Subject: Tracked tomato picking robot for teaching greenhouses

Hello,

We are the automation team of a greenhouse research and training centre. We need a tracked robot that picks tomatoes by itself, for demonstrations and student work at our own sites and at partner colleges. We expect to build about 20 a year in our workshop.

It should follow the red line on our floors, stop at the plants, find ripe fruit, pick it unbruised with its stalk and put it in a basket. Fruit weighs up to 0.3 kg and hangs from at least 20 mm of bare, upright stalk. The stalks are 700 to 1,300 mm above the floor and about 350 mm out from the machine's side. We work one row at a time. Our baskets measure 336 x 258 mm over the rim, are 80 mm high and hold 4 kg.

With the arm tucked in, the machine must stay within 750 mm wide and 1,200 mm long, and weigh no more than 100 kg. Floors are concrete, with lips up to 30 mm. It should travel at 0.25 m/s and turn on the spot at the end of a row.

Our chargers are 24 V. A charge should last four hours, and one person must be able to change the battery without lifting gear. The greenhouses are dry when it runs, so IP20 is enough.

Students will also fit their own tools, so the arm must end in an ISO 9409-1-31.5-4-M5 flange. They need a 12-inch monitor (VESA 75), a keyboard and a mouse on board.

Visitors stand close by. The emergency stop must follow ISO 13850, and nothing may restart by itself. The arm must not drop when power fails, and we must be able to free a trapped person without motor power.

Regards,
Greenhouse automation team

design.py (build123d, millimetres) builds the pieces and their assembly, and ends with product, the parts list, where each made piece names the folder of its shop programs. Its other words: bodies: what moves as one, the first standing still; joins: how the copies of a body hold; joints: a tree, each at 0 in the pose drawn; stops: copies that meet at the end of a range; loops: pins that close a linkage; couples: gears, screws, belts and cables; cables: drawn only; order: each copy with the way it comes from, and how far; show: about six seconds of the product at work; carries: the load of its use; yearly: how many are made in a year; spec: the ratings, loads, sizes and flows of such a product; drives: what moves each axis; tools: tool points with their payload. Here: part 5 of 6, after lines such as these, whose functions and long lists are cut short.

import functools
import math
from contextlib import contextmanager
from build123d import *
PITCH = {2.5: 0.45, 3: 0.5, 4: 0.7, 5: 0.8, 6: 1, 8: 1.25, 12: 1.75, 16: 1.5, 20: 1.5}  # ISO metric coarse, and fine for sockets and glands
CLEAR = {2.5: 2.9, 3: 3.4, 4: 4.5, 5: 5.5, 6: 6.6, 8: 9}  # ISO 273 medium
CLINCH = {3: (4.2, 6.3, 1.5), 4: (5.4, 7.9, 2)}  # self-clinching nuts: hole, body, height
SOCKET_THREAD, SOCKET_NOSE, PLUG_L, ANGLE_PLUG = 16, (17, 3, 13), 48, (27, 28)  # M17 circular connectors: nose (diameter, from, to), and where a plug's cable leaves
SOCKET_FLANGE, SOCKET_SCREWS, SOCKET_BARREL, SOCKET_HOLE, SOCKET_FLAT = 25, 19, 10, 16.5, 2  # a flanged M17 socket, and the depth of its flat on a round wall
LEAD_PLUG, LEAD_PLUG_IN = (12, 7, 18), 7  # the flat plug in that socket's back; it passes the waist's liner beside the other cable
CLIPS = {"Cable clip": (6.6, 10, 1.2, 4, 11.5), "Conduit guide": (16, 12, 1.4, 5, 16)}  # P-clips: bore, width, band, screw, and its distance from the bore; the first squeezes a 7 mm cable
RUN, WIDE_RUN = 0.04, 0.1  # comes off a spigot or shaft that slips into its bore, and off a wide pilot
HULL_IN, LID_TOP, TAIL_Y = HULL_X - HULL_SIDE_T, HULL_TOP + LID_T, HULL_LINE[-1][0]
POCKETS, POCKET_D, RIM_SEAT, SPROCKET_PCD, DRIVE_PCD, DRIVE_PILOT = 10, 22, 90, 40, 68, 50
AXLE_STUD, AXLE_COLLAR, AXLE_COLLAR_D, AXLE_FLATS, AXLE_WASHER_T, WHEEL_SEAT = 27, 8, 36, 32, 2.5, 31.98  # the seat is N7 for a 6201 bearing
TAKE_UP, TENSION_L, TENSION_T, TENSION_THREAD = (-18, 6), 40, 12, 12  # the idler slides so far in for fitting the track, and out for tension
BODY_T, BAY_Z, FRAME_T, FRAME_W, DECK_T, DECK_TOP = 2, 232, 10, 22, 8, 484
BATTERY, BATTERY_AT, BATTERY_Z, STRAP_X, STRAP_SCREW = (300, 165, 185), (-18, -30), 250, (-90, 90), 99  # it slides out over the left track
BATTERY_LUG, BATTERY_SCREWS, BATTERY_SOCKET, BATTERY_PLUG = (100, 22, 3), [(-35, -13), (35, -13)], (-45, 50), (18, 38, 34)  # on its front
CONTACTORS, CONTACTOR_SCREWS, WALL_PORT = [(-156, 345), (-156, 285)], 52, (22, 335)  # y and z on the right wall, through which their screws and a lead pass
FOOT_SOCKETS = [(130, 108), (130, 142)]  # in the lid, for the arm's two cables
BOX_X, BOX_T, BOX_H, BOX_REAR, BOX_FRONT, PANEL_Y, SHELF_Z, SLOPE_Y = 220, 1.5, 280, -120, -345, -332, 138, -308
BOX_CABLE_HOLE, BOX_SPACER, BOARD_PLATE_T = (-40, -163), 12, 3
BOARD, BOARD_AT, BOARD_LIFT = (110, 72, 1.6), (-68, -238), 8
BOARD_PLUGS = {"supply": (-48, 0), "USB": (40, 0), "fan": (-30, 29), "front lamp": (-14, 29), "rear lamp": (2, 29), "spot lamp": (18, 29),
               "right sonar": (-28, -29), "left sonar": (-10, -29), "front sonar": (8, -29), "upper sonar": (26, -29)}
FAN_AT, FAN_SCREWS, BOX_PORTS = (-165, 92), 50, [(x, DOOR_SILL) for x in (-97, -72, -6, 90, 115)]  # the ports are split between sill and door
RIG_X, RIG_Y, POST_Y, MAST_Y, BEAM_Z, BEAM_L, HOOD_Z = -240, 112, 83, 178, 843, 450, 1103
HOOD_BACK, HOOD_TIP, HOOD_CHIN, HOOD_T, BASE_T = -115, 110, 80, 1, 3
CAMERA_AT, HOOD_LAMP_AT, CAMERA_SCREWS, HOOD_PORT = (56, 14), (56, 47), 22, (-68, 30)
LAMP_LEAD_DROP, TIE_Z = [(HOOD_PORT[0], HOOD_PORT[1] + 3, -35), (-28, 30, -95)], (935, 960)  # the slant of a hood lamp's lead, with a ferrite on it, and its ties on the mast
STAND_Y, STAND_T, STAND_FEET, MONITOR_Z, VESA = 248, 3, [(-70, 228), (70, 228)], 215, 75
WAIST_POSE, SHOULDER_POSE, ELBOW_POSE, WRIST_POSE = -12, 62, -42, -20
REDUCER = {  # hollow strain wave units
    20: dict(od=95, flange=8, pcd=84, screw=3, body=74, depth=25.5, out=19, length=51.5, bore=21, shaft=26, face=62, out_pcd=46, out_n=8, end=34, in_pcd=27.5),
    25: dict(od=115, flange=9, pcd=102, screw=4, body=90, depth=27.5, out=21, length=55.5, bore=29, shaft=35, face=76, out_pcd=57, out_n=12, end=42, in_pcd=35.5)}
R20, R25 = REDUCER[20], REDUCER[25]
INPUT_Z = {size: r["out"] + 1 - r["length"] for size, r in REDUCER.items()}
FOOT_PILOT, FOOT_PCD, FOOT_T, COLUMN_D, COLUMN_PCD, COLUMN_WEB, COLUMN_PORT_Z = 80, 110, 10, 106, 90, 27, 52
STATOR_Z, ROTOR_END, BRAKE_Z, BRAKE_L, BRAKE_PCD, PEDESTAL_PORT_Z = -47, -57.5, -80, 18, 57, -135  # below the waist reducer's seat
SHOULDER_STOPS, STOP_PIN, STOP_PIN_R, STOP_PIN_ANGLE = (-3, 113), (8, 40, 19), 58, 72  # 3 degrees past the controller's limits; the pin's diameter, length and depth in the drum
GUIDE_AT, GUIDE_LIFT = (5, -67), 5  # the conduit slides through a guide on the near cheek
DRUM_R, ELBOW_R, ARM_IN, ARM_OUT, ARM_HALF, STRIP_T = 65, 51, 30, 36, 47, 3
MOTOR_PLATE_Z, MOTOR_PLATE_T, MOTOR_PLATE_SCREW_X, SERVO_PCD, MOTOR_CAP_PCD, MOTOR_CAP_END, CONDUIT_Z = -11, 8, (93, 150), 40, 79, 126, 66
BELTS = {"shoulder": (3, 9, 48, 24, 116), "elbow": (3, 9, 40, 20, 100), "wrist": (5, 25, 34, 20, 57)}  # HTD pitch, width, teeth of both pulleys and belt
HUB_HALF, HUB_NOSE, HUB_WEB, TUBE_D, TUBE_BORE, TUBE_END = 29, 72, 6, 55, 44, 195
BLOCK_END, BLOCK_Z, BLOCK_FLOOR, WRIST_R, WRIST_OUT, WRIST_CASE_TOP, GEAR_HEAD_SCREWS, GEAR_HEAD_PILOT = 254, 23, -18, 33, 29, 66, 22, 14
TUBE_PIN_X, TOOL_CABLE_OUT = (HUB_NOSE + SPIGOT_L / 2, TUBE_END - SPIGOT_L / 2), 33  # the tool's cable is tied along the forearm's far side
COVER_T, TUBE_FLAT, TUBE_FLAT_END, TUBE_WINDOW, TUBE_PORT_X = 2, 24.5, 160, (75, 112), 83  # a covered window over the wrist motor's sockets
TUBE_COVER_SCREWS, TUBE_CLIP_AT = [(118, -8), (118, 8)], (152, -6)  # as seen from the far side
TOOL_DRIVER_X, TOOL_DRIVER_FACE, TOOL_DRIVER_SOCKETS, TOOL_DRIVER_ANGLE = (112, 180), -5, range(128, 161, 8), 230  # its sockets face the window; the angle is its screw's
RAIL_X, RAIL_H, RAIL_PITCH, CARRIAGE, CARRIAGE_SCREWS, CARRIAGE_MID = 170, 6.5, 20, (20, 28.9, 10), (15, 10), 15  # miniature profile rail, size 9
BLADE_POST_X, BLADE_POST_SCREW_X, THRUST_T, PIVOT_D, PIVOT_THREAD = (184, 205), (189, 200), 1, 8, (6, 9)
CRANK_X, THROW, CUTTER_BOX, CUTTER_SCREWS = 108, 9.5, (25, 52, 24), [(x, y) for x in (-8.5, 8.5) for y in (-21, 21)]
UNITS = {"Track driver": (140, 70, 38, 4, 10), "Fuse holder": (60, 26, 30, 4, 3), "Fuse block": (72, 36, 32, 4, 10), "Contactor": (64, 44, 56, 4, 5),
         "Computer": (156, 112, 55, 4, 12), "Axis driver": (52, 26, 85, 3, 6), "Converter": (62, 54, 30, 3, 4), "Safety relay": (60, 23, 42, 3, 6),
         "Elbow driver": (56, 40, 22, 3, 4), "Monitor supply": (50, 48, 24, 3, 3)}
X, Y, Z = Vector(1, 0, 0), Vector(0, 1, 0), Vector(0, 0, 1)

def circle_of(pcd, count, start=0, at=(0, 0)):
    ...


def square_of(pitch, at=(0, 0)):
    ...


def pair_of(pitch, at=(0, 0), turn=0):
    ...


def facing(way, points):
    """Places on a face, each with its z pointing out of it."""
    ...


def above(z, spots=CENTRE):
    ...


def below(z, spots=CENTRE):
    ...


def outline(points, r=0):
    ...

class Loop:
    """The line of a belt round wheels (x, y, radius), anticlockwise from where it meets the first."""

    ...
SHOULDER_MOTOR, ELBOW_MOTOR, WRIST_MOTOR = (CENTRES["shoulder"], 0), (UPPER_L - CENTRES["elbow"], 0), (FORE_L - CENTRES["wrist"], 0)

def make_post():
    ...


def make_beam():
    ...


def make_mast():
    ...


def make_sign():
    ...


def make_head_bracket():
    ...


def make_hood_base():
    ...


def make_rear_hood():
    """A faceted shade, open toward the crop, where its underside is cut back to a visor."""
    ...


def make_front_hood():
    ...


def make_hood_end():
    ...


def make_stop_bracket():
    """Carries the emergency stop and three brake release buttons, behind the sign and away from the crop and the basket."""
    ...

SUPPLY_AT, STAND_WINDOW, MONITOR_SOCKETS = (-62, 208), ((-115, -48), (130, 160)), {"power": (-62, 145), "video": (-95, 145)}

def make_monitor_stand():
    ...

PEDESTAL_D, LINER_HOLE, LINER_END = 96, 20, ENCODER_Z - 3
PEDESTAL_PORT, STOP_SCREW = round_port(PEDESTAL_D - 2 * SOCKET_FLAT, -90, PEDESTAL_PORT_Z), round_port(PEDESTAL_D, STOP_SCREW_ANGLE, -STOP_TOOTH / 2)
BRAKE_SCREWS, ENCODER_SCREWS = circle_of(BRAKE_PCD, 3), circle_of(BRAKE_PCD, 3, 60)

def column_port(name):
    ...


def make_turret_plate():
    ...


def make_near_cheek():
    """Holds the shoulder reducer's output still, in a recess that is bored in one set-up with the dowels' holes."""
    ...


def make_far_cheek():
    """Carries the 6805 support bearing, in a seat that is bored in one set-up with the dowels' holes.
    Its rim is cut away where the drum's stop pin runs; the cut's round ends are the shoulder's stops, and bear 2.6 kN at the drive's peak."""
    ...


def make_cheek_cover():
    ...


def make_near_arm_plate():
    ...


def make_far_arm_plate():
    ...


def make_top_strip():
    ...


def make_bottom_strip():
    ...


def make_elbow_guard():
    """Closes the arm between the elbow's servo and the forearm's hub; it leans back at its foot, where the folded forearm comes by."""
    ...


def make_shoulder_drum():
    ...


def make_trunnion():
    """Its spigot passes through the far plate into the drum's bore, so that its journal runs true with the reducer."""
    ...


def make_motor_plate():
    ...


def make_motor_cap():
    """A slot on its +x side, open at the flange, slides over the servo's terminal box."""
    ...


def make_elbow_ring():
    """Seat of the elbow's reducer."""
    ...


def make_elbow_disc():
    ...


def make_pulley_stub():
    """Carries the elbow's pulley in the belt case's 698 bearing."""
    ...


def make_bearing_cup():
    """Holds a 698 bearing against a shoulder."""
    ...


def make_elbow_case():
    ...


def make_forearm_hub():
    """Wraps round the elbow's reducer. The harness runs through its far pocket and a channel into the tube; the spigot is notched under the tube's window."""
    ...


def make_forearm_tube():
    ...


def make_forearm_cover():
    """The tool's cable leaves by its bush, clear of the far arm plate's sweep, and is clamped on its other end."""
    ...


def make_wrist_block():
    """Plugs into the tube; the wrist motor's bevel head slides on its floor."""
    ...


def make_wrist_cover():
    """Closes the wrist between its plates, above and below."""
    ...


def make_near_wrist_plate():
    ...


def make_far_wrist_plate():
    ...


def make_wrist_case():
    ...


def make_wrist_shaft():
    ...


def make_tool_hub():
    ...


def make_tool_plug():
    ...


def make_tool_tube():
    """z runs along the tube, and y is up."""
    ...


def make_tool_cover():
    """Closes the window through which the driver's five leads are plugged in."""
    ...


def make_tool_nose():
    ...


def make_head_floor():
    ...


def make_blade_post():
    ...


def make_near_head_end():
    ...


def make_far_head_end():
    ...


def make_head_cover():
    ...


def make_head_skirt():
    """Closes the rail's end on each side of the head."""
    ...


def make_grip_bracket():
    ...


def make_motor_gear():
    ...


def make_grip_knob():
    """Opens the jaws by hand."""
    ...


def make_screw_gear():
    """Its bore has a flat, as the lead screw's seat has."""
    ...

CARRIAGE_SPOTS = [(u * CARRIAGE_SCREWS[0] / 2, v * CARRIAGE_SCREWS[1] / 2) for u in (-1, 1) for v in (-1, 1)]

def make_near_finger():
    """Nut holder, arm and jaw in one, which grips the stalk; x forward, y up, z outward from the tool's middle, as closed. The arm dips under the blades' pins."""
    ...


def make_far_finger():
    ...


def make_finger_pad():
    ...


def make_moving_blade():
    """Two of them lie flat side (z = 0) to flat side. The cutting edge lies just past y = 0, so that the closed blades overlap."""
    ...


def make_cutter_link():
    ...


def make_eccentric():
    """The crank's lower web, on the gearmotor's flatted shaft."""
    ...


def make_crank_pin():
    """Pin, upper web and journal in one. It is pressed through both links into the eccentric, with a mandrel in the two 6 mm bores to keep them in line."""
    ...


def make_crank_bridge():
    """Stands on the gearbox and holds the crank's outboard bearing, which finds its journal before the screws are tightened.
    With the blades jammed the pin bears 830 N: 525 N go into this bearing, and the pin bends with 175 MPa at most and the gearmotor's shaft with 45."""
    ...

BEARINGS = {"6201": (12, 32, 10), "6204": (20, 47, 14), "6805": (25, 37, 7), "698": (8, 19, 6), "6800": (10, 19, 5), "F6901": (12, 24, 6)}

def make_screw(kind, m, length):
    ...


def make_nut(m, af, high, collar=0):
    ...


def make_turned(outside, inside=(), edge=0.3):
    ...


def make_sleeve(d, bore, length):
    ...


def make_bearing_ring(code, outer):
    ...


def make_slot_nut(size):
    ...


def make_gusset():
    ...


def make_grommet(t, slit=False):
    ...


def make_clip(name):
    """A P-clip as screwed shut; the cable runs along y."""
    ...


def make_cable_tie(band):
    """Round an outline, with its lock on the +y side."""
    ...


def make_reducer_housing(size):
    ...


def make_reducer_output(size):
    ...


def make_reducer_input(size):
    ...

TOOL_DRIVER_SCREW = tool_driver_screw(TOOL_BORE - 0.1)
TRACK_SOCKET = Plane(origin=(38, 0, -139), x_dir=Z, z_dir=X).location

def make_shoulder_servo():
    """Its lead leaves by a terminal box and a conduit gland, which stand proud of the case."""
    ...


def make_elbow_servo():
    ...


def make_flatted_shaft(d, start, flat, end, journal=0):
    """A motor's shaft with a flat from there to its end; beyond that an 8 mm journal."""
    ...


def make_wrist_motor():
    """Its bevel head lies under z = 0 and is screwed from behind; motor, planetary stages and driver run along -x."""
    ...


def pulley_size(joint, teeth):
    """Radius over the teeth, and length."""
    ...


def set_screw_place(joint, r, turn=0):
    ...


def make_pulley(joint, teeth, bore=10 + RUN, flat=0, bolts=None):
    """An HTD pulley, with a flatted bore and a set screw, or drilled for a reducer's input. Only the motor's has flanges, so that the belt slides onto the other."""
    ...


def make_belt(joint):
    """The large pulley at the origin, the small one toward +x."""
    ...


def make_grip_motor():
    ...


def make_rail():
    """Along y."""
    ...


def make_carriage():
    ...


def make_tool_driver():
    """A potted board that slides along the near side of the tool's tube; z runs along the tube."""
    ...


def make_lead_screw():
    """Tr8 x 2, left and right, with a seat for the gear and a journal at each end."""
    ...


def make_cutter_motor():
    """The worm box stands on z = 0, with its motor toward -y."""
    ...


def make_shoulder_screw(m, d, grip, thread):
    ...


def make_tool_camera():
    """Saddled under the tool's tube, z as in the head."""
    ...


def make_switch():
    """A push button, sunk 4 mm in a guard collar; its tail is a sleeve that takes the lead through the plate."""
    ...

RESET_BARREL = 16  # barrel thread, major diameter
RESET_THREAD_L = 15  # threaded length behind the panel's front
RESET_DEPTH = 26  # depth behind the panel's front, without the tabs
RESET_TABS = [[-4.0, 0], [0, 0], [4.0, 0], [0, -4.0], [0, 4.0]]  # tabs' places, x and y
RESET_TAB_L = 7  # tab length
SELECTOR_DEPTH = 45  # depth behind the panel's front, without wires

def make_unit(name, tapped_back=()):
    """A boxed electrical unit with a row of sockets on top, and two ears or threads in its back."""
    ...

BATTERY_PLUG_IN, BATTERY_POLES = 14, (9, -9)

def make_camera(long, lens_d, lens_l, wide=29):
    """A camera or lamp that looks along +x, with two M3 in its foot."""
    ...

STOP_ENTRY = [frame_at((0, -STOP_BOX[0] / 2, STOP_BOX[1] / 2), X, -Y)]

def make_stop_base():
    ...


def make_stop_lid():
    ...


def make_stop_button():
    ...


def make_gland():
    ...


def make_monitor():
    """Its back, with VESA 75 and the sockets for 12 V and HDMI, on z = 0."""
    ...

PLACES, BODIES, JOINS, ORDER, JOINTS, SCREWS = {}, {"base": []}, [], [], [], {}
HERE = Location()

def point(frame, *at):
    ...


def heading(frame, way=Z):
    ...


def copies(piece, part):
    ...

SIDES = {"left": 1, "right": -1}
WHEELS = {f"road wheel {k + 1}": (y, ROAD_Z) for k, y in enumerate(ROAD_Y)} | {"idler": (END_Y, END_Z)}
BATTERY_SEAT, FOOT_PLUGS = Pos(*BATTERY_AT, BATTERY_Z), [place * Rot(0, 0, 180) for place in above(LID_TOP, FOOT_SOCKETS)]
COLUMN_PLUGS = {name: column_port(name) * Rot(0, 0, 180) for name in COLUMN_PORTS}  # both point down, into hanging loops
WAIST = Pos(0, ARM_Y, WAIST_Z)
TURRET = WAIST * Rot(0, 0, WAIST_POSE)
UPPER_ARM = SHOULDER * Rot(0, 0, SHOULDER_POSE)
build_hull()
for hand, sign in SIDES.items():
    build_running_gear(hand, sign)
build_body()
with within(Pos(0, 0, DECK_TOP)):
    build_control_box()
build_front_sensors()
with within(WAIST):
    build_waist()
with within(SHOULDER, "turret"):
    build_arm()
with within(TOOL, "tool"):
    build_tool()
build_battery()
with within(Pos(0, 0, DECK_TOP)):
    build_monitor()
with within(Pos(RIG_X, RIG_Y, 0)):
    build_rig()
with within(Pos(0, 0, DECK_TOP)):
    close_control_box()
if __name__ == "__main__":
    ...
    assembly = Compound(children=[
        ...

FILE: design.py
        *copies("Turret plate", make_turret_plate()),  # Turret plate
        *copies("Near arm plate", make_near_arm_plate()),  # Near arm plate
        *copies("Reducer 25 housing", make_reducer_housing(25)),  # Reducer 25 housing
        *copies("Reducer 25 output", make_reducer_output(25)),  # Reducer 25 output
        *copies("Reducer 25 input", make_reducer_input(25)),  # Reducer 25 input
        *copies("Shoulder drum", make_shoulder_drum()),  # Shoulder drum
        *copies("Shoulder pulley", make_pulley("shoulder", 48, bolts=R25)),  # Shoulder pulley
        *copies("Motor plate", make_motor_plate()),  # Motor plate
        *copies("Cable clip", make_clip("Cable clip")),  # Cable clip
        *copies("Shoulder servo", make_shoulder_servo()),  # Shoulder servo
        *copies("Shoulder servo shaft", make_flatted_shaft(10, -39.8, 9.5, 22.5)),  # Shoulder servo shaft
        *copies("Shoulder motor pulley", make_pulley("shoulder", 24)),  # Shoulder motor pulley
        *copies("Top strip", make_top_strip()),  # Top strip
        *copies("Bottom strip", make_bottom_strip()),  # Bottom strip
        *copies("Shoulder belt", make_belt("shoulder")),  # Shoulder belt
        *copies("Motor cap", make_motor_cap()),  # Motor cap
        *copies("Brake release", make_switch()),  # Brake release
        *copies("Elbow driver", make_unit("Elbow driver")),  # Elbow driver
        *copies("Elbow guard", make_elbow_guard()),  # Elbow guard
        *copies("Elbow servo", make_elbow_servo()),  # Elbow servo
        *copies("Elbow servo shaft", make_flatted_shaft(10, -39.8, 15, 32, 38)),  # Elbow servo shaft
        *copies("Elbow ring", make_elbow_ring()),  # Elbow ring
        *copies("Elbow disc", make_elbow_disc()),  # Elbow disc
        *copies("Elbow pulley", make_pulley("elbow", 40, bolts=R20)),  # Elbow pulley
        *copies("Pulley stub", make_pulley_stub()),  # Pulley stub
        *copies("Elbow motor pulley", make_pulley("elbow", 20)),  # Elbow motor pulley
        *copies("Elbow belt", make_belt("elbow")),  # Elbow belt
        *copies("Elbow case", make_elbow_case()),  # Elbow case
        *copies("Bearing cup", make_bearing_cup()),  # Bearing cup
        *copies("Bearing 698 outer ring", make_bearing_ring("698", True)),  # Bearing 698 outer ring
        *copies("Bearing 698 inner ring", make_bearing_ring("698", False)),  # Bearing 698 inner ring
        *copies("Forearm hub", make_forearm_hub()),  # Forearm hub
        *copies("Wrist block", make_wrist_block()),  # Wrist block
        *copies("Wrist gearmotor", make_wrist_motor()),  # Wrist gearmotor
        *copies("Wrist gearmotor shaft", make_flatted_shaft(10, -29.8, 7.5, 34.5, 42)),  # Wrist gearmotor shaft
        *copies("Far wrist plate", make_far_wrist_plate()),  # Far wrist plate
        *copies("Bearing F6901 outer ring", make_bearing_ring("F6901", True)),  # Bearing F6901 outer ring
        *copies("Bearing F6901 inner ring", make_bearing_ring("F6901", False)),  # Bearing F6901 inner ring
        *copies("Tool hub", make_tool_hub()),  # Tool hub
        *copies("Wrist shaft", make_wrist_shaft()),  # Wrist shaft
        *copies("Near wrist plate", make_near_wrist_plate()),  # Near wrist plate
        *copies("Wrist motor pulley", make_pulley("wrist", 20)),  # Wrist motor pulley
        *copies("Wrist pulley", make_pulley("wrist", 34, flat=WRIST_POSE)),  # Wrist pulley
        *copies("Wrist belt", make_belt("wrist")),  # Wrist belt
        *copies("Wrist case", make_wrist_case()),  # Wrist case
        *copies("Forearm tube", make_forearm_tube()),  # Forearm tube
        *copies("Forearm cover", make_forearm_cover()),  # Forearm cover
        *copies("Wrist cover", make_wrist_cover()),  # Wrist cover
        *copies("Forearm tie", make_cable_tie(Loop([(0, 0, TUBE_D / 2), (TOOL_CABLE_OUT, 0, 3.6)]).face())),  # Forearm tie
        *copies("Far arm plate", make_far_arm_plate()),  # Far arm plate
        *copies("Trunnion", make_trunnion()),  # Trunnion
        *copies("Stop pin", make_sleeve(STOP_PIN[0], 0, STOP_PIN[1])),  # Stop pin
        *copies("Near cheek", make_near_cheek()),  # Near cheek
        *copies("Cheek cover", make_cheek_cover()),  # Cheek cover
        *copies("Guide spacer", make_sleeve(10, CLEAR[5], GUIDE_LIFT)),  # Guide spacer
        *copies("Conduit guide", make_clip("Conduit guide")),  # Conduit guide
        *copies("Far cheek", make_far_cheek()),  # Far cheek
        *copies("Bearing 6805 outer ring", make_bearing_ring("6805", True)),  # Bearing 6805 outer ring
        *copies("Bearing 6805 inner ring", make_bearing_ring("6805", False)),  # Bearing 6805 inner ring
        *copies("Tool plug", make_tool_plug()),  # Tool plug
        *copies("Tool tube", make_tool_tube()),  # Tool tube
        *copies("Tool cover", make_tool_cover()),  # Tool cover
        *copies("Tool driver", make_tool_driver()),  # Tool driver
        *copies("Tool nose", make_tool_nose()),  # Tool nose
        *copies("Fruit sensor", make_sleeve(18 - RUN, 0, 30)),  # Fruit sensor
        *copies("Tool camera", make_tool_camera()),  # Tool camera
        *copies("Head floor", make_head_floor()),  # Head floor
        *copies("Blade post", make_blade_post()),  # Blade post
        *copies("Grip bracket", make_grip_bracket()),  # Grip bracket
        *copies("Grip gearmotor", make_grip_motor()),  # Grip gearmotor
        *copies("Grip gearmotor shaft", make_flatted_shaft(4, -9.8, 11, 17)),  # Grip gearmotor shaft
        *copies("Motor gear", make_motor_gear()),  # Motor gear
        *copies("Lead screw", make_lead_screw()),  # Lead screw
        *copies("Screw gear", make_screw_gear()),  # Screw gear
        *copies("Near finger", make_near_finger()),  # Near finger
        *copies("Lead nut", make_turned([(14.5, -1, 0), (12, 0, 17.5)], [(8.1, -1, 17.5)], 0.2)),  # Lead nut
        *copies("Rail", make_rail()),  # Rail
        *copies("Carriage", make_carriage()),  # Carriage
        *copies("Finger pad", make_finger_pad()),  # Finger pad
        *copies("Far finger", make_far_finger()),  # Far finger
        *copies("Moving blade", make_moving_blade()),  # Moving blade
        *copies("Thrust washer", make_sleeve(14, PIVOT_D + 0.2, THRUST_T)),  # Thrust washer
        *copies("Wave washer", make_sleeve(16, PIVOT_D + 0.4, 0.5)),  # Wave washer
        *copies("Blade pivot", make_shoulder_screw(PIVOT_THREAD[0], PIVOT_D, 5.7, PIVOT_THREAD[1])),  # Blade pivot
        *copies("Near head end", make_near_head_end()),  # Near head end
        *copies("Screw bush", make_turned([(11, -1, 0), (7.04, 0, 4)], [(5, -1, 4)])),  # Screw bush
        *copies("Cutter gearmotor", make_cutter_motor()),  # Cutter gearmotor
        *copies("Cutter gearmotor shaft", make_flatted_shaft(6, CUTTER_BOX[2] - 17.8, CUTTER_BOX[2] + 1, CUTTER_BOX[2] + 9.5)),  # Cutter gearmotor shaft
        *copies("Eccentric", make_eccentric()),  # Eccentric
        *copies("Cutter link", make_cutter_link()),  # Cutter link
        *copies("Far head end", make_far_head_end()),  # Far head end
        *copies("Link nut", make_nut(3, 5.5, 2.4, 1.6)),  # Link nut
        *copies("Link pin", make_shoulder_screw(3, 4, 2.5, 7)),  # Link pin
        *copies("Crank pin", make_crank_pin()),  # Crank pin
        *copies("Crank bridge", make_crank_bridge()),  # Crank bridge
        *copies("Bearing 6800 outer ring", make_bearing_ring("6800", True)),  # Bearing 6800 outer ring
        *copies("Bearing 6800 inner ring", make_bearing_ring("6800", False)),  # Bearing 6800 inner ring
        *copies("Head cover", make_head_cover()),  # Head cover
        *copies("Head skirt", make_head_skirt()),  # Head skirt
        *copies("Grip knob", make_grip_knob()),  # Grip knob
        *copies("Monitor stand", make_monitor_stand()),  # Monitor stand
        *copies("Panel grommet", make_grommet(BASE_T)),  # Panel grommet
        *copies("Monitor supply", make_unit("Monitor supply")),  # Monitor supply
        *copies("Monitor", make_monitor()),  # Monitor

        *copies("Beam", make_beam()),  # Beam
        *copies("Slot nut 30", make_slot_nut(30)),  # Slot nut 30
        *copies("Post", make_post()),  # Post
        *copies("Thick washer", make_sleeve(15, 5.3, 2)),  # Thick washer
        *copies("Gusset", make_gusset()),  # Gusset
        *copies("Mast", make_mast()),  # Mast
        *copies("Head bracket", make_head_bracket()),  # Head bracket
        *copies("Hood base", make_hood_base()),  # Hood base
        *copies("Hood lamp", make_camera(42, 26, 10)),  # Hood lamp
        *copies("Camera", make_camera(42, 28, 26)),  # Camera
        *copies("Rear hood", make_rear_hood()),  # Rear hood
        *copies("Hood end", make_hood_end()),  # Hood end
        *copies("Mast tie", make_cable_tie(outline([(-15, -15), (15, -15), (21, -5.5), (21, 5.5), (15, 15), (-15, 15)]))),  # Mast tie
        *copies("Front hood", make_front_hood()),  # Front hood
        *copies("Ferrite", make_sleeve(13, 5, 28)),  # Ferrite
        *copies("Stop bracket", make_stop_bracket()),  # Stop bracket
        *copies("Stop base", make_stop_base()),  # Stop base
        *copies("Stop gland", make_gland()),  # Stop gland
        *copies("Stop lid", make_stop_lid()),  # Stop lid
        *copies("Stop button", make_stop_button()),  # Stop button
        *copies("Sign spacer", make_sleeve(10, CLEAR[5], 5)),  # Sign spacer
        *copies("Sign", make_sign()),  # Sign
        *copies("Button screw M2.5x5", make_screw("ISO7380", 2.5, 5)),  # Button screw M2.5x5
        *copies("Button screw M3x6", make_screw("ISO7380", 3, 6)),  # Button screw M3x6
        *copies("Button screw M3x8", make_screw("ISO7380", 3, 8)),  # Button screw M3x8
        *copies("Button screw M3x10", make_screw("ISO7380", 3, 10)),  # Button screw M3x10
        *copies("Button screw M3x12", make_screw("ISO7380", 3, 12)),  # Button screw M3x12
        *copies("Button screw M3x16", make_screw("ISO7380", 3, 16)),  # Button screw M3x16
        *copies("Button screw M3x20", make_screw("ISO7380", 3, 20)),  # Button screw M3x20
        *copies("Button screw M4x6", make_screw("ISO7380", 4, 6)),  # Button screw M4x6
        *copies("Button screw M4x8", make_screw("ISO7380", 4, 8)),  # Button screw M4x8
        *copies("Button screw M4x10", make_screw("ISO7380", 4, 10)),  # Button screw M4x10
        *copies("Button screw M4x12", make_screw("ISO7380", 4, 12)),  # Button screw M4x12
        *copies("Button screw M4x20", make_screw("ISO7380", 4, 20)),  # Button screw M4x20
        *copies("Button screw M4x25", make_screw("ISO7380", 4, 25)),  # Button screw M4x25
        *copies("Button screw M5x6", make_screw("ISO7380", 5, 6)),  # Button screw M5x6
        *copies("Button screw M5x10", make_screw("ISO7380", 5, 10)),  # Button screw M5x10
        *copies("Button screw M5x12", make_screw("ISO7380", 5, 12)),  # Button screw M5x12
        *copies("Button screw M5x16", make_screw("ISO7380", 5, 16)),  # Button screw M5x16
        *copies("Button screw M5x30", make_screw("ISO7380", 5, 30)),  # Button screw M5x30
        *copies("Button screw M5x45", make_screw("ISO7380", 5, 45)),  # Button screw M5x45
        *copies("Button screw M6x10", make_screw("ISO7380", 6, 10)),  # Button screw M6x10
        *copies("Button screw M6x16", make_screw("ISO7380", 6, 16)),  # Button screw M6x16
        *copies("Button screw M6x20", make_screw("ISO7380", 6, 20)),  # Button screw M6x20
        *copies("Button screw M6x40", make_screw("ISO7380", 6, 40)),  # Button screw M6x40
        *copies("Button screw M8x50", make_screw("ISO7380", 8, 50)),  # Button screw M8x50
        *copies("Cap screw M2.5x8", make_screw("ISO4762", 2.5, 8)),  # Cap screw M2.5x8
        *copies("Cap screw M3x6", make_screw("ISO4762", 3, 6)),  # Cap screw M3x6
        *copies("Cap screw M3x8", make_screw("ISO4762", 3, 8)),  # Cap screw M3x8
        *copies("Cap screw M3x16", make_screw("ISO4762", 3, 16)),  # Cap screw M3x16
        *copies("Cap screw M3x25", make_screw("ISO4762", 3, 25)),  # Cap screw M3x25
        *copies("Cap screw M3x30", make_screw("ISO4762", 3, 30)),  # Cap screw M3x30
        *copies("Cap screw M3x35", make_screw("ISO4762", 3, 35)),  # Cap screw M3x35
        *copies("Cap screw M3x50", make_screw("ISO4762", 3, 50)),  # Cap screw M3x50
        *copies("Cap screw M4x10", make_screw("ISO4762", 4, 10)),  # Cap screw M4x10
        *copies("Cap screw M4x12", make_screw("ISO4762", 4, 12)),  # Cap screw M4x12
        *copies("Cap screw M4x25", make_screw("ISO4762", 4, 25)),  # Cap screw M4x25
        *copies("Cap screw M5x25", make_screw("ISO4762", 5, 25)),  # Cap screw M5x25
        *copies("Cap screw M6x20", make_screw("ISO4762", 6, 20)),  # Cap screw M6x20
        *copies("Cap screw M6x25", make_screw("ISO4762", 6, 25)),  # Cap screw M6x25
        *copies("Cap screw M8x10", make_screw("ISO4762", 8, 10)),  # Cap screw M8x10
        *copies("Countersunk screw M4x10", make_screw("ISO10642", 4, 10)),  # Countersunk screw M4x10
        *copies("Countersunk screw M4x12", make_screw("ISO10642", 4, 12)),  # Countersunk screw M4x12
        *copies("Countersunk screw M4x14", make_screw("ISO10642", 4, 14)),  # Countersunk screw M4x14
        *copies("Countersunk screw M4x20", make_screw("ISO10642", 4, 20)),  # Countersunk screw M4x20
        *copies("Countersunk screw M5x20", make_screw("ISO10642", 5, 20)),  # Countersunk screw M5x20
        *copies("Countersunk screw M8x20", make_screw("ISO10642", 8, 20)),  # Countersunk screw M8x20
        *copies("Dowel 4x10", make_sleeve(4, 0, 10)),  # Dowel 4x10
        *copies("Dowel 4x12", make_sleeve(4, 0, 12)),  # Dowel 4x12
        *copies("Dowel 5x10", make_sleeve(5, 0, 10)),  # Dowel 5x10
        *copies("Dowel 5x16", make_sleeve(5, 0, 16)),  # Dowel 5x16
        *copies("Dowel 5x50", make_sleeve(5, 0, 50)),  # Dowel 5x50
        *copies("Dowel 6x20", make_sleeve(6, 0, 20)),  # Dowel 6x20
        *copies("Set screw M3x3", make_screw("ISO4026", 3, 3)),  # Set screw M3x3
        *copies("Set screw M3x4", make_screw("ISO4026", 3, 4)),  # Set screw M3x4
        *copies("Set screw M3x5", make_screw("ISO4026", 3, 5)),  # Set screw M3x5
        *copies("Set screw M4x10", make_screw("ISO4026", 4, 10)),  # Set screw M4x10
    ])

# ---------------------------------------------------------------- what each piece is
ALU, SHEET_ALU, PROFILE, STEEL, C45 = "aluminium 6061-T6", "aluminium 5052-H32", "aluminium 6063-T6", "mild steel S235", "steel C45"
BLACK, PALE, BLUE, SILVER, DARK = "#1b1c1e paint", "#c9c7bc paint", "#1597dc paint", "aluminium", "#202124 anodised"
MADE = {  # material, finish: pieces
    (STEEL, "zinc steel"): "Tension block, Grip bracket, Cutter link",
    (C45, "blackened steel"): "Stub axle, Sprocket shaft, Pulley stub, Wrist shaft, Eccentric, Crank pin",
    (SHEET_ALU, BLACK): "Hull side, Hull belly, Cross bar, Hull lid, Left body wall, Right body wall, Left bay floor, Right bay floor, Top frame, Hatch, Monitor stand, Stop bracket",
    (SHEET_ALU, PALE): "Box chassis, Left box side, Right box side, Box shelf, Box cover, Box door, Lead cover",
    (SHEET_ALU, SILVER): "Electronics plate, Battery tray, Battery strap",
    (ALU, DARK): "Wheel, Sprocket, Sprocket rim, Bearing housing, Guard rail, Guard post, Deck, Lamp bracket, Camera bracket, Pedestal, Turret plate, Near cheek, Far cheek, Cheek cover, "
                 "Motor cap, Elbow disc, Elbow case, Wrist case, Tool plug, Tool tube, Head floor, Near head end, Far head end, Blade post, Crank bridge",
    (ALU, "#bdbcb2 anodised"): "Near arm plate, Far arm plate, Shoulder drum, Trunnion, Motor plate, Elbow ring, Forearm hub, Wrist block, Near wrist plate, Far wrist plate, Tool hub, Hood base",
    (ALU, "#55533f anodised"): "Top strip, Bottom strip",
    (ALU, "#74766e anodised"): "Hub cap",
    (ALU, "#575b53 anodised"): "Forearm tube",
    (ALU, SILVER): "Rotor hub, Column, Bearing cup, Tool nose, Near finger, Far finger, Grip knob, Rating plate",
    (PROFILE, SILVER): "Tray rail, Tray front rail, Tray cross rail, Post, Beam, Mast",
    (SHEET_ALU, "#d4d5d2 anodised"): "Head bracket, Isolator plate",
    (SHEET_ALU, BLUE): "Rear hood, Front hood, Hood end",
    (SHEET_ALU, "#2149a8 paint"): "Front placard, Side placard",
    (SHEET_ALU, DARK): "Head cover, Head skirt, Tool cover, Forearm cover, Elbow guard",
    (SHEET_ALU, "#bdbcb2 anodised"): "Wrist cover",
    ("acrylic", "#2a9ad8 plastic"): "Sign",
    ("acetal (POM)", "white plastic"): "Cable liner",
    ("brass C360", "brass"): "Motor gear, Screw gear",
    ("stainless steel 420", "stainless steel"): "Moving blade",
    ("rubber NBR", "black rubber"): "Tyre",
    ("silicone", "white rubber"): "Finger pad",
    ("FR4", "green plastic"): "IO board"}


def tapped(m, depth, places):
    return [{"male": False, "d": m, "pitch": PITCH[m], "from": point(place, 0, 0, 0), "to": point(place, 0, 0, -depth)} for place in places]


def stud(d, pitch, length):
    return [{"male": True, "d": d, "pitch": pitch, "from": [0, 0, 0], "to": [0, 0, -length]}]


def nose_thread(place=HERE, male=True):
    d, start, end = SOCKET_NOSE
    return [{"male": male, "d": d, "pitch": 1, "from": point(place, 0, 0, end if male else start), "to": point(place, 0, 0, start if male else end)}]


def bought(name, material, finish, grams, threads=None):
    return {"bought": name, "material": material, "finish": finish, "grams": grams} | ({"threads": threads} if threads else {})


THREADS = {"Stub axle": stud(12, PITCH[12], AXLE_STUD), "Tension block": tapped(12, TENSION_T, above(TENSION_T)) + tapped(6, TENSION_THREAD, facing(X, [(TENSION_L, 0, TENSION_T / 2)]))}


def moving_unit(piece, part, name, grams, threads):
    return {piece: bought(name, "aluminium", "black paint", grams[0], threads), f"{piece} {part}": bought(name, "steel", "bright steel", grams[1])}


def reducer_parts(size, torque, grams):
    r = REDUCER[size]
    name = f"strain wave reducer, hollow unit {size}, 100 to 1, {torque} N m, bore {r['bore']}"
    threads = None, tapped(4, 6, above(r["out"], circle_of(r["out_pcd"], r["out_n"]))), tapped(3, 4.5, below(INPUT_Z[size], circle_of(r["in_pcd"], 6)))
    return {f"Reducer {size} {part}": bought(name, "alloy steel", "grey steel", g, t) for part, g, t in zip(("housing", "output", "input"), grams, threads)}


def belt_parts(joint):
    pitch, wide, big, small, teeth = BELTS[joint]

    def pulley(count, flat=None):
        r = pulley_size(joint, count)[0]
        return bought(f"timing pulley HTD {pitch}M, {count} teeth, {wide} mm belt, bored to order", "aluminium", "aluminium", round(count * pitch * wide / 30),
                      flat is not None and tapped(3, r - 4, set_screw_place(joint, r, flat)))

    return {f"{joint.title()} pulley": pulley(big, WRIST_POSE if joint == "wrist" else None), f"{joint.title()} motor pulley": pulley(small, 0),
            f"{joint.title()} belt": bought(f"toothed belt HTD {pitch * teeth}-{pitch}M-{wide}", "rubber", "black rubber", pitch * wide // 3)}


SERVO_THREADS, FOOT_THREADS = tapped(4, 8, above(0, circle_of(SERVO_PCD, 4, 45))), tapped(3, 6, below(0, pair_of(CAMERA_SCREWS)))
WAIST_MOTOR, LEAD_SCREW = "frameless servo motor 24 V, 70 mm, 0.75 N m", "lead screw Tr8 x 2, left and right, with two bronze nuts"
WAIST_ENCODER, LAMP, ISOLATOR = "absolute multi-turn ring encoder, bore 40", "LED spot lamp 12 V 5 W", "rotary battery isolator, 2 poles, 125 A DC"
WAIST_BRAKE, STOP_STATION = "spring-applied ring brake 24 V 6 W, 0.6 N m, bore 40", "boxed emergency stop button, latching, two NC contacts, M20 entry"
RESET_SWITCH, SELECTOR = "panel push button 16 mm, momentary, flush, 3 A, lit 24 V", "panel selector switch 22 mm, fixed knob, 2 positions, maintained, 1 NO + 1 NC"
RAIL, HELD = "profile rail and carriage miniature 9, standard, 150 long, 1.86 kN", "with brake and absolute multi-turn encoder"
# Servo shafts, pulley bores and the lead screw's ends come machined to order; the lead screw and its nuts are drawn without their thread
BOUGHT = {
    **{f"Bearing {code} {ring} ring": {"bought": f"BEARING {code}"} for code in BEARINGS if code[0] != "F" for ring in ("outer", "inner")},
    **{f"Bearing F6901 {ring} ring": bought("flanged ball bearing F6901 2RS, 12 x 24 x 6", "bearing steel", "bright steel", g) for ring, g in (("outer", 8), ("inner", 4))},
    "Axle nut": {"bought": "ISO7040 M12"}, "Link nut": {"bought": "ISO10511 M3"}, "Axle washer": {"bought": "ISO7089 M12"}, "Wave washer": {"bought": "DIN137 M8"},
    **{f"Clinch nut M{m}": {"bought": f"CLINCH M{m}"} for m in CLINCH},
    "Shaft circlip 12": bought("DIN 471 circlip for a 12 mm shaft", "spring steel", "blackened steel", 0.5),
    "Shaft circlip 20": bought("DIN 471 circlip for a 20 mm shaft", "spring steel", "blackened steel", 1.3),
    "Bore circlip 47": bought("bore circlip DIN 472 47 x 1.75, groove 49.5 x 1.85", "spring steel", "blackened steel", 6.5),
    "Key": bought("parallel key DIN6885 A 6 x 6 x 20, steel C45", C45, "bright steel", 5.3),
    "Thick washer": bought("heavy washer DIN 7349 M5, 15 x 2", "mild steel", "zinc steel", 2.4),
    "Tension washer": bought("heavy washer DIN 7349 M6, 17 x 3", "mild steel", "blackened steel", 4.6),
    "Plate spacer": bought("aluminium round spacer M6 x 12, plain, outside 12", "aluminium", SILVER, 2),
    **{piece: bought("aluminium round spacer M5 x 5, plain, outside 10", "aluminium", SILVER, 1) for piece in ("Sign spacer", "Guide spacer")},
    "Stop pin": bought("hardened dowel pin 8 m6 x 40, steel, ISO 8734", "hardened steel, 60 HRC", "ground steel", 15.8),
    "Standoff": bought("brass board pillar M3, 8 high", "brass", "brass", 2, stud(3, PITCH[3], 6) + tapped(3, 6, above(BOARD_LIFT))),
    "Slot nut 20": bought("T-slot nut M5 for slot 6, sliding", "steel", "zinc steel", 1, tapped(5, 4.4, above(1.3))),
    "Slot nut 30": bought("T-slot nut M5 for slot 8, sliding", "steel", "zinc steel", 5, tapped(5, 5.8, above(1.6))),
    "Gusset": bought("corner bracket 28 x 28 x 20 for slotted profile", "aluminium", SILVER, 16),
    "Box grommet": bought("slit cable grommet 20 x 15 for 1.5 mm sheet", "rubber", "black rubber", 1),
    "Panel grommet": bought("push-in cable grommet 20 x 15 for 3 mm sheet", "rubber", "black rubber", 1),
    "Wall grommet": bought("push-in cable grommet 20 x 15 for 2 mm sheet", "rubber", "black rubber", 1), "Ferrite": bought("clip-on ferrite 13 x 28 for 5 mm cable", "PA6", "black plastic", 12),
    "Socket": bought("hybrid panel socket M17, keyed, 20 A, thread M16 x 1.5", "zinc", "nickel", 22, stud(SOCKET_THREAD, PITCH[SOCKET_THREAD], 10) + nose_thread()),
    "Socket nut": bought("panel nut M16 x 1.5", "brass", "nickel", 4, tapped(SOCKET_THREAD, 4, above(4))),
    "Flanged socket": bought("hybrid feed-through socket M17, keyed, 20 A, square flange 25", "zinc", "nickel", 28, nose_thread()),
    "Lead plug": bought("flat hybrid crimp plug 12 x 7, keyed, 20 A", "PA6", "black plastic", 3),
    **{piece: bought(f"nylon P-clip {bore} mm, {wide} wide, M{m}, black", "PA6", "black plastic", round(bore / 10, 1)) for piece, (bore, wide, _, m, _) in CLIPS.items()},
    **{f"{kind} plug": bought(f"{kind.lower()} hybrid plug M17, keyed, {amps} A", "zinc", "nickel", 40, nose_thread(male=False)) for kind, amps in (("Straight", 25), ("Angle", 20))},
    "Cable bush": bought("push-in cable bush 14 x 11", "rubber", "black rubber", 1), "Riser bush": bought("snap-in cable bush 50 x 45 x 19", "PA6", "black plastic", 9),
    "Mast tie": bought("cable tie 150 x 4", "PA6", "white plastic", 1), "Forearm tie": bought("cable tie 200 x 4", "PA6", "white plastic", 1),
    "Track": bought("rubber track 90 x 38 x 42, steel cord", "rubber", "#a5a298 rubber", 2000) | {"inside": "black rubber"},
    **moving_unit("Track gearmotor", "output", "brushless servo gearmotor 24 V 200 W, 60 to 1, 20 N m, with brake and encoder", (2900, 200),
                  tapped(5, 12, above(0, circle_of(DRIVE_PCD, 4, 45))) + nose_thread(TRACK_SOCKET)),
    **moving_unit("Shoulder servo", "shaft", f"brushless servo motor 24 V 150 W, 0.48 N m, {HELD}, 0.5 m flying lead", (1110, 37), SERVO_THREADS),
    **moving_unit("Elbow servo", "shaft", f"flat brushless servo motor 24 V 70 W, 0.22 N m, {HELD}", (460, 42), SERVO_THREADS),
    **moving_unit("Wrist gearmotor", "shaft", f"servo gearmotor 24 V 20 W, 150 to 1, bevel head, 5.5 N m, built-in CAN driver, {HELD}", (470, 46),
                  tapped(4, 10, below(BLOCK_FLOOR - BLOCK_Z, square_of(GEAR_HEAD_SCREWS)))),
    **moving_unit("Grip gearmotor", "shaft", "planetary gear motor 22 mm, 24 V 10 W, 400 rpm, 0.1 N m, with encoder", (88, 2), tapped(2.5, 4, above(0, circle_of(17, 4, 45)))),
    **moving_unit("Cutter gearmotor", "shaft", "worm gear motor 24 V 15 W, 30 rpm, 2 N m, with absolute encoder on its output", (174, 6), None),
    "Waist stator": bought(WAIST_MOTOR, "laminated silicon steel", "copper", 195), "Waist rotor": bought(WAIST_MOTOR, "steel", "nickel", 72),
    "Waist brake": bought(WAIST_BRAKE, "steel", "blackened steel", 160, tapped(3, 8, below(0, ENCODER_SCREWS))), "Waist brake hub": bought(WAIST_BRAKE, "steel", "grey steel", 45),
    "Encoder head": bought(WAIST_ENCODER, "FR4", "green plastic", 10), "Encoder ring": bought(WAIST_ENCODER, "steel", "grey steel", 12),
    **reducer_parts(20, 40, (938, 276, 120)), **reducer_parts(25, 67, (1428, 420, 200)),
    **belt_parts("shoulder"), **belt_parts("elbow"), **belt_parts("wrist"),
    "Lead screw": bought(LEAD_SCREW, "stainless steel", "stainless steel", 52), "Lead nut": bought(LEAD_SCREW, "bronze", "brass", 8),
    "Rail": bought(RAIL, "bearing steel", "ground steel", 57), "Carriage": bought(RAIL, "bearing steel", "ground steel", 16, tapped(3, 3, above(CARRIAGE[2], CARRIAGE_SPOTS))),
    "Thrust washer": bought("bronze thrust washer 8.2 x 14 x 1", "bronze", "brass", 1),
    "Screw bush": bought("polymer bush 5 x 7 x 5 with collar", "acetal", "grey plastic", 0.3),
    "Blade pivot": bought("shoulder screw 8 x 5.7, M6, low head, length to order", "alloy steel", "bright steel", 6, stud(PIVOT_THREAD[0], PITCH[PIVOT_THREAD[0]], PIVOT_THREAD[1])),
    "Link pin": bought("shoulder screw 4 x 2.5, M3, low head, length to order", "alloy steel", "bright steel", 1, stud(3, PITCH[3], 7)),
    "Fruit sensor": bought("photoelectric sensor 18 mm, 24 V", "ABS", "black plastic", 15),
    "Tool camera": bought("miniature colour camera 5 V", "ABS", "black plastic", 12),
    "Brake release": bought("flat push button 24 V 2 A, momentary, with guard collar", "ABS", "#6b5230 plastic", 9),
    "Reset body": bought(RESET_SWITCH, "stainless steel 304", "stainless steel", 13.7, stud(RESET_BARREL, 1, RESET_THREAD_L)),
    "Reset button": bought(RESET_SWITCH, "stainless steel 304", "stainless steel", 2.3),
    "Reset nut": bought(RESET_SWITCH, "nickel brass", "nickel", 2.4, [{"male": False, "d": RESET_BARREL, "pitch": 1, "from": [0, 0, -2], "to": [0, 0, -5]}]),
    "Selector head": bought(SELECTOR, "PA6", "black plastic", 12, [{"male": True, "d": 22, "pitch": 1.5, "from": [0, 0, -2], "to": [0, 0, -12]}]),
    "Selector nut": bought(SELECTOR, "PA6", "grey plastic", 2.5, [{"male": False, "d": 22, "pitch": 1.5, "from": [0, 0, -2], "to": [0, 0, -6.87]}]),
    "Selector knob": bought(SELECTOR, "PA6", "black plastic", 5), "Selector contacts": bought(SELECTOR, "PA6", "grey plastic", 31),
    "Sounder": bought("piezo warning sounder 24 V 0.5 W, panel mount", "ABS", "black plastic", 20),
    "Battery": bought("lithium iron phosphate battery 24 V 40 Ah, 100 A, with protection, thermistor and handle", "ABS", "black plastic", 10000),
    "Battery plug": bought("keyed battery plug, 2 poles, 120 A", "PC", "grey plastic", 45),
    "Track driver": bought("dual brushless driver 24 V, 2 x 25 A peak, CAN, brake outputs", "aluminium", "black paint", 450),
    "Fuse holder": bought("bolt-down fuse holder with 100 A fuse", "PA6", "black plastic", 60),
    "Fuse block": bought("blade fuse block with negative bus, fuses of 7.5, 15 and 25 A", "PA6", "black plastic", 70),
    "Contactor": bought("DC contactor 24 V 125 A, with mirror contact", "PA6", "black plastic", 330, tapped(4, 8, below(0, pair_of(CONTACTOR_SCREWS)))),
    "Computer": bought("fanless computer 24 V 35 W with CAN and camera ports", "aluminium", "dark grey paint", 1200),
    "Axis driver": bought("brushless driver 24 V, 20 A peak, CAN, brake output", "aluminium", "dark grey paint", 180),
    "Converter": bought("DC converter 24 V to 12 V 60 W", "aluminium", SILVER, 180),
    "Safety relay": bought("safety relay 24 V, two channels", "PA6", "yellow plastic", 120),
    "Elbow driver": bought("brushless driver 24 V, 10 A peak, CAN, brake output", "aluminium", "black paint", 60),
    "Tool driver": bought("potted dual DC motor driver 24 V, 2 x 1.5 A, CAN, sensor input, 5 V output", "ABS", "black plastic", 45, tapped(3, 6, TOOL_DRIVER_SCREW)),
    "Monitor supply": bought("DC converter 24 V to 12 V 25 W", "aluminium", SILVER, 90),
    "Monitor": bought("monitor 12 inch, 12 V 15 W, VESA 75", "ABS", "black plastic", 1500, tapped(4, 8, below(0, square_of(VESA)))),
    "Keyboard": bought("USB keyboard", "ABS", "black plastic", 500), "Mouse": bought("USB mouse", "ABS", "black plastic", 80),
    "Basket": bought("perforated basket 336 x 258 x 80", "PP", "#7fb0ee plastic", 220),
    "Isolator": bought(ISOLATOR, "PA6", "#e8a317 plastic", 200), "Isolator knob": bought(ISOLATOR, "PA6", "#c4281c plastic", 25),
    "Stop base": bought(STOP_STATION, "ABS", "grey plastic", 71, tapped(20, 9, STOP_ENTRY)),
    "Stop lid": bought(STOP_STATION, "ABS", "yellow plastic", 40), "Stop button": bought(STOP_STATION, "PA6", "red plastic", 28),
    "Stop gland": bought("cable gland M20 x 1.5, cable 7 to 13 mm, nylon, IP68", "PA6", "grey plastic", 10, stud(20, PITCH[20], 8)),
    "Fan": bought("fan 60 x 15, 12 V 1.5 W, with tapped corners", "PBT", "black plastic", 45, tapped(4, 15, above(15, square_of(FAN_SCREWS)))),
    "Sonar": bought("ultrasonic range sensor 5 V, panel mount", "ABS", "#6e3f22 plastic", 25),
    "Charging socket": bought("charging socket 24 V 10 A, panel mount", "PA6", "black plastic", 30),
    "Spot lamp": bought(LAMP, "aluminium", "black paint", 110, FOOT_THREADS), "Spot lamp lens": bought(LAMP, "glass", "chrome", 20),
    "Line camera": bought("line-following camera 5 V", "aluminium", "grey paint", 80, FOOT_THREADS),
    "Camera": bought("colour camera 12 V 3 W with 8 mm C-mount lens", "aluminium", "black paint", 140, FOOT_THREADS),
    "Hood lamp": bought("LED lamp 12 V 6 W", "aluminium", SILVER, 70, FOOT_THREADS)}


def unit_couple(follows, drive, ratio, follower, driver):
    return {"follows": follows, "drive": drive, "ratio": ratio, "between": [follower, driver], "unit": True}


def belt_couple(joint, drive):
    return {"follows": f"{joint} rotor", "drive": drive, "between": [f"{joint.title()} motor pulley-1", f"{joint.title()} pulley-1"], "belt": f"{joint.title()} belt-1"}


def drive(joint, fixed, moving, rated, peak, speed, brake=False):
    return {"joint": joint, "by": [fixed, moving], "rated": rated, "peak": peak, "speed": speed, "brake": brake}


def track_couples(side, k):
    return [{"follows": f"{side} {wheel}", "drive": f"{side} track", "between": [next(c for c in BODIES[f"{side} {wheel}"] if c.startswith("Tyre")), f"Sprocket-{k}"], "belt": f"Track-{k}"}
            for wheel in WHEELS]


LEAD = 2  # mm a turn of the grip's screw


def socket(name, k, copy=0):
    """The mouth of a boxed unit's k-th socket."""
    long, _, high, _, sockets = UNITS[name]
    return (PLACES[name][copy] * Pos((k - (sockets - 1) / 2) * long / (sockets + 0.5), 0, high - 2)).position


def at(frame, *p):
    return (frame * Pos(*p)).position


def station(body, frame, p, way):
    return [body, point(frame, *p), heading(frame, Vector(way).normalized())]


def run(d, corners, body="base", frame=HERE):
    """Stations along straight legs, with bends of three and a half diameters' radius."""
    corners = [Vector(c) for c in corners]
    ways = [(b - a).normalized() for a, b in zip(corners, corners[1:])]
    stations = [(corners[0], ways[0])]
    for corner, a, b in zip(corners[1:], ways, ways[1:]):
        reach = 3.5 * d * math.tan(math.radians(a.get_angle(b)) / 2)
        stations += [(corner - a * reach, a), (corner + b * reach, b)]
    return [station(body, frame, *s) for s in stations + [(corners[-1], ways[-1])]]


def level(p, z):
    return Vector(p.X, p.Y, z)


def cable(d, stations, finish="black rubber"):
    return {"d": d, "finish": finish, "through": stations}


def arch(d, a, b, z, finish="black rubber"):
    return cable(d, run(d, [a, level(a, z), level(b, z), b]), finish)


def riser(lane, low, high):
    """Corners of a cable that rises from the body into the control box, in one of thirteen lanes."""
    x, y = (circle_of(34, 11, 0, BOX_CABLE_HOLE) + pair_of(10, BOX_CABLE_HOLE))[lane]
    return [Vector(x, y, low), Vector(x, y, high)]


def upward(end, z):
    return [end, level(end, z)]


def into_box(d, start, lane, low, high, end, finish="black rubber"):
    return cable(d, run(d, start + riser(lane, low, high) + [level(end, high), end]), finish)


def from_back(place, depth, z):
    """Out of the back of a panel unit, and up to a height."""
    return [at(place, 0, 0, -depth), at(place, 0, 0, -depth - 20), level(at(place, 0, 0, -depth - 20), z)]


def board_plug(name):
    return at(PLACES["IO board"][0], *BOARD_PLUGS[name], BOARD[2] + 8)


def through_front(d, start, lane, end):
    """From outside, through the front panel's window, over the computer."""
    x, z = 155 + 7 * lane, DECK_TOP + 81
    return cable(d, run(d, start + [(x, PANEL_Y - 28, z), (x, PANEL_Y + 25, z), (x, PANEL_Y + 40, z + 25), level(end, z + 25), end]))


def through_rear(start, port, dx, dz, end, finish="black rubber", d=5, high=100, onward=()):
    """From the deck, through a grommet under the box's door."""
    x, z, top = BOX_PORTS[port][0] + dx, DECK_TOP + BOX_PORTS[port][1] + dz, DECK_TOP + high + dz
    return cable(d, run(d, start + [(x, BOX_REAR + 45, z), (x, BOX_REAR - 28, z), (x, BOX_REAR - 28, top), level(end, top), end, *onward]), finish)


def hood_lead(s, lamp, end):
    """From a camera or lamp, out under the hood, through the mast's ties and down to the deck."""
    hood, side = Pos(RIG_X, RIG_Y + s * MAST_Y, HOOD_Z), 1 if lamp else -1
    (x, y), (px, py) = HOOD_LAMP_AT if lamp else CAMERA_AT, HOOD_PORT
    (low, high), drop = [z + 2 - HOOD_Z for z in TIE_Z], LAMP_LEAD_DROP if lamp else [(px, py - 3, -35), (-50, 27, -85)]
    corners = [(x - 21, y, 18), (x - 50, y, 18), (px, py + 3 * side, 22), *drop, (3 * side, 18, high + 14), (3 * side, 18, low - 18),
               (34 + 3 * side, 18, low - 45), (34 + 3 * side, -85 if s > 0 else 18, low - 85)]
    start = [at(hood, u, s * v, w) for u, v, w in corners] + [(RIG_X + 62 + 3 * side, RIG_Y + s * 110, DECK_TOP + 40 + 4 * side)]
    return through_rear(start, int(s < 0), 3 * side, -2, end)


def mouth(body, plug, sign=1):
    """The station at which a cable leaves an angle plug, or with sign -1 arrives."""
    high, reach = ANGLE_PLUG
    return station(body, plug, (reach, 0, high), X * sign)


def hanging_loop(name, to, z):
    """Down from a plug on the column, and round a half circle that hangs from a height, to rise at another spot on the turret."""
    start, end = level(at(COLUMN_PLUGS[name], 0, 0, ANGLE_PLUG[0]), z), Vector(*to, z)
    bottom = (start + end) / 2 - Z * (end - start).length / 2
    return [mouth("turret", TURRET * COLUMN_PLUGS[name]), *[station("turret", TURRET, p, way) for p, way in ((start, -Z), (bottom, end - start), (end, Z))]]


def up_the_waist(name, k):
    """A made-up lead from a plug on the lid to the back of a socket in the column. Its flat plug is drawn up the liner, and it twists over its whole rise."""
    axis, start = Vector(0, 4 * (2 * k - 1)), Vector(mouth("base", FOOT_PLUGS[k])[1])
    low = [start, start - X * 25, level(at(WAIST, axis), start.Z), at(WAIST, axis + Z * LINER_END)]
    return cable(7, run(7, low) + [station("turret", TURRET, axis + Z * COLUMN_WEB, Z), station("turret", TURRET * column_port(name), (0, 0, -LEAD_PLUG_END), Z)])


def under_lid(k, *onward):
    """From the back of a socket in the lid, forward under the battery."""
    x, y = FOOT_SOCKETS[k]
    return [(x, y, LID_TOP - 10), *[(u, v, 160 - 12 * k) for u, v in [(x, y), *onward]]]


def off_contactor(copy, k, out):
    return [socket("Contactor", k, copy), socket("Contactor", k, copy) + X * out]


def down_to(end, z):
    return upward(end, z)[::-1]


def off_battery(pole, y):
    """From a pole, out through the battery's plug, and forward along the hatch."""
    start = at(PLACES["Battery plug"][0], 0, BATTERY_POLES[pole], 0)
    corner = start + X * (BATTERY_PLUG[2] + 29)
    return [start, corner, Vector(corner.X, y, corner.Z)]


def in_pedestal(d, up, bight, *rise):
    """From the plug behind the pedestal's socket, in a bight that lets the plug be drawn out, and up to stator, brake or encoder."""
    turns = [(Vector(p) + Z * (PEDESTAL_PORT_Z + up), way) for p, way in [(level(at(PEDESTAL_PORT, 0, 0, -LEAD_PLUG_END), 0), Y), *bight]]
    return cable(d, [station("base", WAIST, p, way) for p, way in turns + [(p, Z) for p in rise]])


def off_release(k, out):
    return [at(PLACES["Brake release"][k], 0, 0, z) for z in (-7, -7 - out)]


def track_lead(s, k, rise):
    start = at(PLACES["Straight plug"][(1 - s) // 2], 0, 0, PLUG_L)
    return cable(8, run(8, [start, start + Y * 36, Vector(rise, -152, 215), Vector(rise, -152, 298), *down_to(socket("Track driver", k), 298)]))


ISOLATOR_POLES = [[at(PLACES["Isolator"][0], x, 14, z) for z in (-48, -75)] for x in (-12, 12)]
RED, STOP_GLAND = "red rubber", at(PLACES["Stop gland"][0], 0, 0, 26)
INSIDE_ARM = ARM_HALF - 8.5  # the lane between the shoulder's servo and the top strip
ELBOW_SOCKETS = [(UPPER_ARM.inverse() * Pos(socket("Elbow driver", k))).position for k in range(4)]
WRIST_REAR, LEAD_PLUG_END, TOOL_LANE = WRIST_MOTOR[0] - 118, SOCKET_BARREL + LEAD_PLUG[2] - LEAD_PLUG_IN, TOOL_DRIVER_FACE + 11
TUBE_CLIP_Y, TUBE_CLIP_Z = -TUBE_CLIP_AT[1], -TUBE_FLAT - COVER_T - CLIPS["Cable clip"][0] / 2 - CLIPS["Cable clip"][2]
RESET_BACK = at(PLACES["Reset body"][0], *RESET_TABS[-1], -RESET_DEPTH - RESET_TAB_L)
SELECTOR_NO, SELECTOR_NC = [at(PLACES["Selector head"][0], x, 15, 2 - SELECTOR_DEPTH) for x in (-10, 10)]
MONITOR_POWER, MONITOR_VIDEO = [Vector(x, STAND_Y + 3, DECK_TOP + z) for x, z in MONITOR_SOCKETS.values()]

# Electrics
# 24 V battery, 40 Ah, 100 A, with its own protection: a 120 A plug and 16 mm2 leads, through the 100 A fuse and the 125 A isolator to two 125 A contactors in series.
#   The rails below take 97.5 A at most. Minus goes to the track driver and the fuse block's bus.
# Track rail, 24 V, 50 A, behind the contactors: track driver (2 x 25 A peak); one 8 mm hybrid cable to each 200 W motor, its brake and its encoder.
# Arm rail, 24 V, 25 A fuse, behind the contactors: 2.5 mm2 looped through the two axis drivers (20 A peak each, 25 A together).
#   Waist motor, brake and ring encoder: axis driver 1, a 7 mm hybrid cable to the pedestal's socket.
#   Shoulder servo, 150 W, with brake and encoder: axis driver 2, a 7 mm hybrid cable by the lid's socket, the liner, the column's socket and the servo's own lead in the grey conduit.
# Bus rail, 24 V, 15 A fuse, behind the contactors: one 7 mm robot cable of eight cores (2 x 1.5 mm2 power, 0.5 logic, 0.5 release, 0.25 pairs for CAN and the tool camera),
#   by the lid's and the column's sockets, from driver to driver along the arm. It bears 360 degrees of twist a metre, and takes 270 at the waist and 220 at the elbow.
#   Elbow servo, 70 W, 8.6 A peak, with brake and encoder: the elbow driver in the upper arm, a 5 mm hybrid lead.
#   Wrist gearmotor, 20 W, 2.5 A peak: its own driver. Grip and cutter motors, fruit sensor and tool camera: the tool driver, behind the tool's socket.
# Logic rail, 24 V, 7.5 A fuse, ahead of the contactors: safety relay, both converters, computer, the drivers' logic, and the brake releases. One CAN bus links computer and drivers.
#   The arm's four encoders and the cutter's are absolute, so nothing is homed.
#   Five guarded buttons, held down, lift the brakes with the drives dead; with a flat battery the charger feeds them. The tracks' button works at either setting of the selector.
#   Those of waist, shoulder, elbow and wrist are dead until the selector feeds the release core, which runs from the fuse block with the arm's and the bus rail.
# 12 V rail, 5 A, from the converter: I/O board (3 A fuse), which switches hood lamps, spot lamp and fan, and gives the four sonars 5 V.
# Monitor: 12 V, 2 A from its own converter, which the white lead feeds from the fuse block; an HDMI lead from the computer. Sounder: the track driver's alarm output.
# Cameras, keyboard, mouse and I/O board: the computer's ports. Charging socket: 10 A through a 15 A fuse and the main fuse, also with the isolator off.
# Stop button: two channels to the safety relay, which drops both contactors; the drives go dead and all six spring brakes close.
#   After a stop, and after the isolator is turned on, the relay stays off until the reset button is pressed and let go (ISO 13850, ISO 10218-1).
#   The contactors' mirror contacts lie in the reset loop, and the selector's NC contact in a stop channel. A status lead tells the computer, which then waits for a new start.
CABLES = [
    cable(8, run(8, [*off_battery(0, -140), *down_to(socket("Fuse holder", 2), 289)]), RED),
    cable(8, run(8, [*off_battery(1, -185), *down_to(socket("Track driver", 5), BATTERY_Z + BATTERY_SOCKET[1] + BATTERY_POLES[1])])),
    cable(8, run(8, [*upward(socket("Fuse holder", 0), 345), *riser(5, 345, ISOLATOR_POLES[0][0].Z), *ISOLATOR_POLES[0][::-1]]), RED),
    cable(8, run(8, [socket("Contactor", 0), *riser(7, CONTACTORS[0][1], ISOLATOR_POLES[1][0].Z), *ISOLATOR_POLES[1][::-1]]), RED),
    cable(8, run(8, off_contactor(0, 4, 30) + off_contactor(1, 4, 30)[::-1]), RED), cable(4, run(4, off_contactor(0, 3, 16) + off_contactor(1, 3, 16)[::-1])),
    cable(8, run(8, off_contactor(1, 0, 30) + down_to(socket("Track driver", 2), CONTACTORS[1][1])), RED), arch(6, socket("Track driver", 7), socket("Fuse block", 0), 270),
    cable(5, run(5, [*off_contactor(0, 1, 25), (-60, -195, 320), *down_to(socket("Fuse block", 1), 320)]), RED),
    cable(6, run(6, off_contactor(1, 1, 190) + down_to(socket("Fuse block", 2), CONTACTORS[1][1])), RED),
    into_box(5, upward(socket("Fuse block", 3), 382), 4, 382, 570, socket("Safety relay", 1)),

    into_box(7, upward(socket("Fuse block", 4), 370), 1, 370, 612, socket("Axis driver", 0)),
    into_box(4, [socket("Contactor", 2), *upward(socket("Contactor", 2) + X * 20, 392)], 10, 392, 578, socket("Safety relay", 2)),
    into_box(5, upward(socket("Track driver", 8), 336), 8, 336, 590, socket("Computer", 0)),
    cable(5, run(5, [*from_back(PLACES["Charging socket"][0], 20, 180), (55, -160, 180), (55, -160, 310), *down_to(socket("Fuse block", 7), 310)])),
    arch(5, socket("Fuse block", 6), socket("Fuse holder", 1), 270, RED),
    track_lead(1, 9, 42), track_lead(-1, 0, -90),
    into_box(7, under_lid(0, (60, 40)), 2, 160, 614, socket("Axis driver", 4, 1)),
    into_box(5, under_lid(1, (-20, 60)), 3, 148, 598, socket("Computer", 8)),
    cable(5, run(5, [*under_lid(1, (160, 60), (25, -156)), (25, -156, 330), *down_to(socket("Fuse block", 5), 330)])),
    *[into_box(4, from_back(PLACES["Sonar"][k], 20, 400 + 8 * k), 9 - 3 * k, 400 + 8 * k, 545 + 6 * k, board_plug(f"{side} sonar")) for k, side in enumerate(SIDES)],
    into_box(4, from_back(PLACES["Sonar"][2], 20, 445), 12, 445, 557, board_plug("upper sonar")),
    cable(3, run(3, [at(PLACES["Sounder"][0], 0, 0, -5), *upward(at(PLACES["Sounder"][0], 0, 0, -17), 455), (-150, -135, 455), *down_to(socket("Track driver", 4), 455)])),
    into_box(4, [RESET_BACK, RESET_BACK - Y * 60], 11, RESET_BACK.Z, 584, socket("Safety relay", 3)),
    cable(3, run(3, [RESET_BACK, RESET_BACK - Y * 30, SELECTOR_NC - Y * 20, SELECTOR_NC])),
    cable(4, run(4, [SELECTOR_NO, SELECTOR_NO - Y * 60, *down_to(socket("Fuse block", 9), SELECTOR_NO.Z)])),
    arch(3, socket("Safety relay", 5), socket("Computer", 11), 606),
    arch(6, socket("Axis driver", 5), socket("Axis driver", 0, 1), 605), arch(5, socket("Computer", 1), socket("Axis driver", 2), 602),
    arch(5, socket("Safety relay", 0), socket("Converter", 0), 562), arch(5, socket("Converter", 1), socket("Computer", 2), 580),
    arch(4, socket("Converter", 2), board_plug("supply"), 548), arch(4, board_plug("USB"), socket("Computer", 3), 574),
    through_rear([STOP_GLAND, level(STOP_GLAND, 600), (-185, 200, 500), (-110, 60, 500)], 2, -2.5, -2, socket("Safety relay", 4), d=7, high=116),
    *[through_rear([*off_release(k + 2, 16), (-170, 200, 560 - 50 * k), (-95, 60, 512)], 2, 4, 4 * k - 1, socket("Axis driver", 1, k), d=3, high=114) for k in range(2)],
    cable(4, run(4, [*off_release(4, 16), (-190, 225, 620), (-182, 150, 490), (-182, -45, 490), (-318, -72, 494), (-318, -72, 410), (-240, *WALL_PORT), (-173, *WALL_PORT), (-173, -30, 400),
                     (-173, -135, 400), *down_to(socket("Track driver", 3), 400)])),
    cable(3, run(3, [at(PLACES["Fan"][0], 0, 0, 14), at(PLACES["Fan"][0], 0, 0, 30), level(board_plug("fan"), DECK_TOP + FAN_AT[1]), board_plug("fan")])),
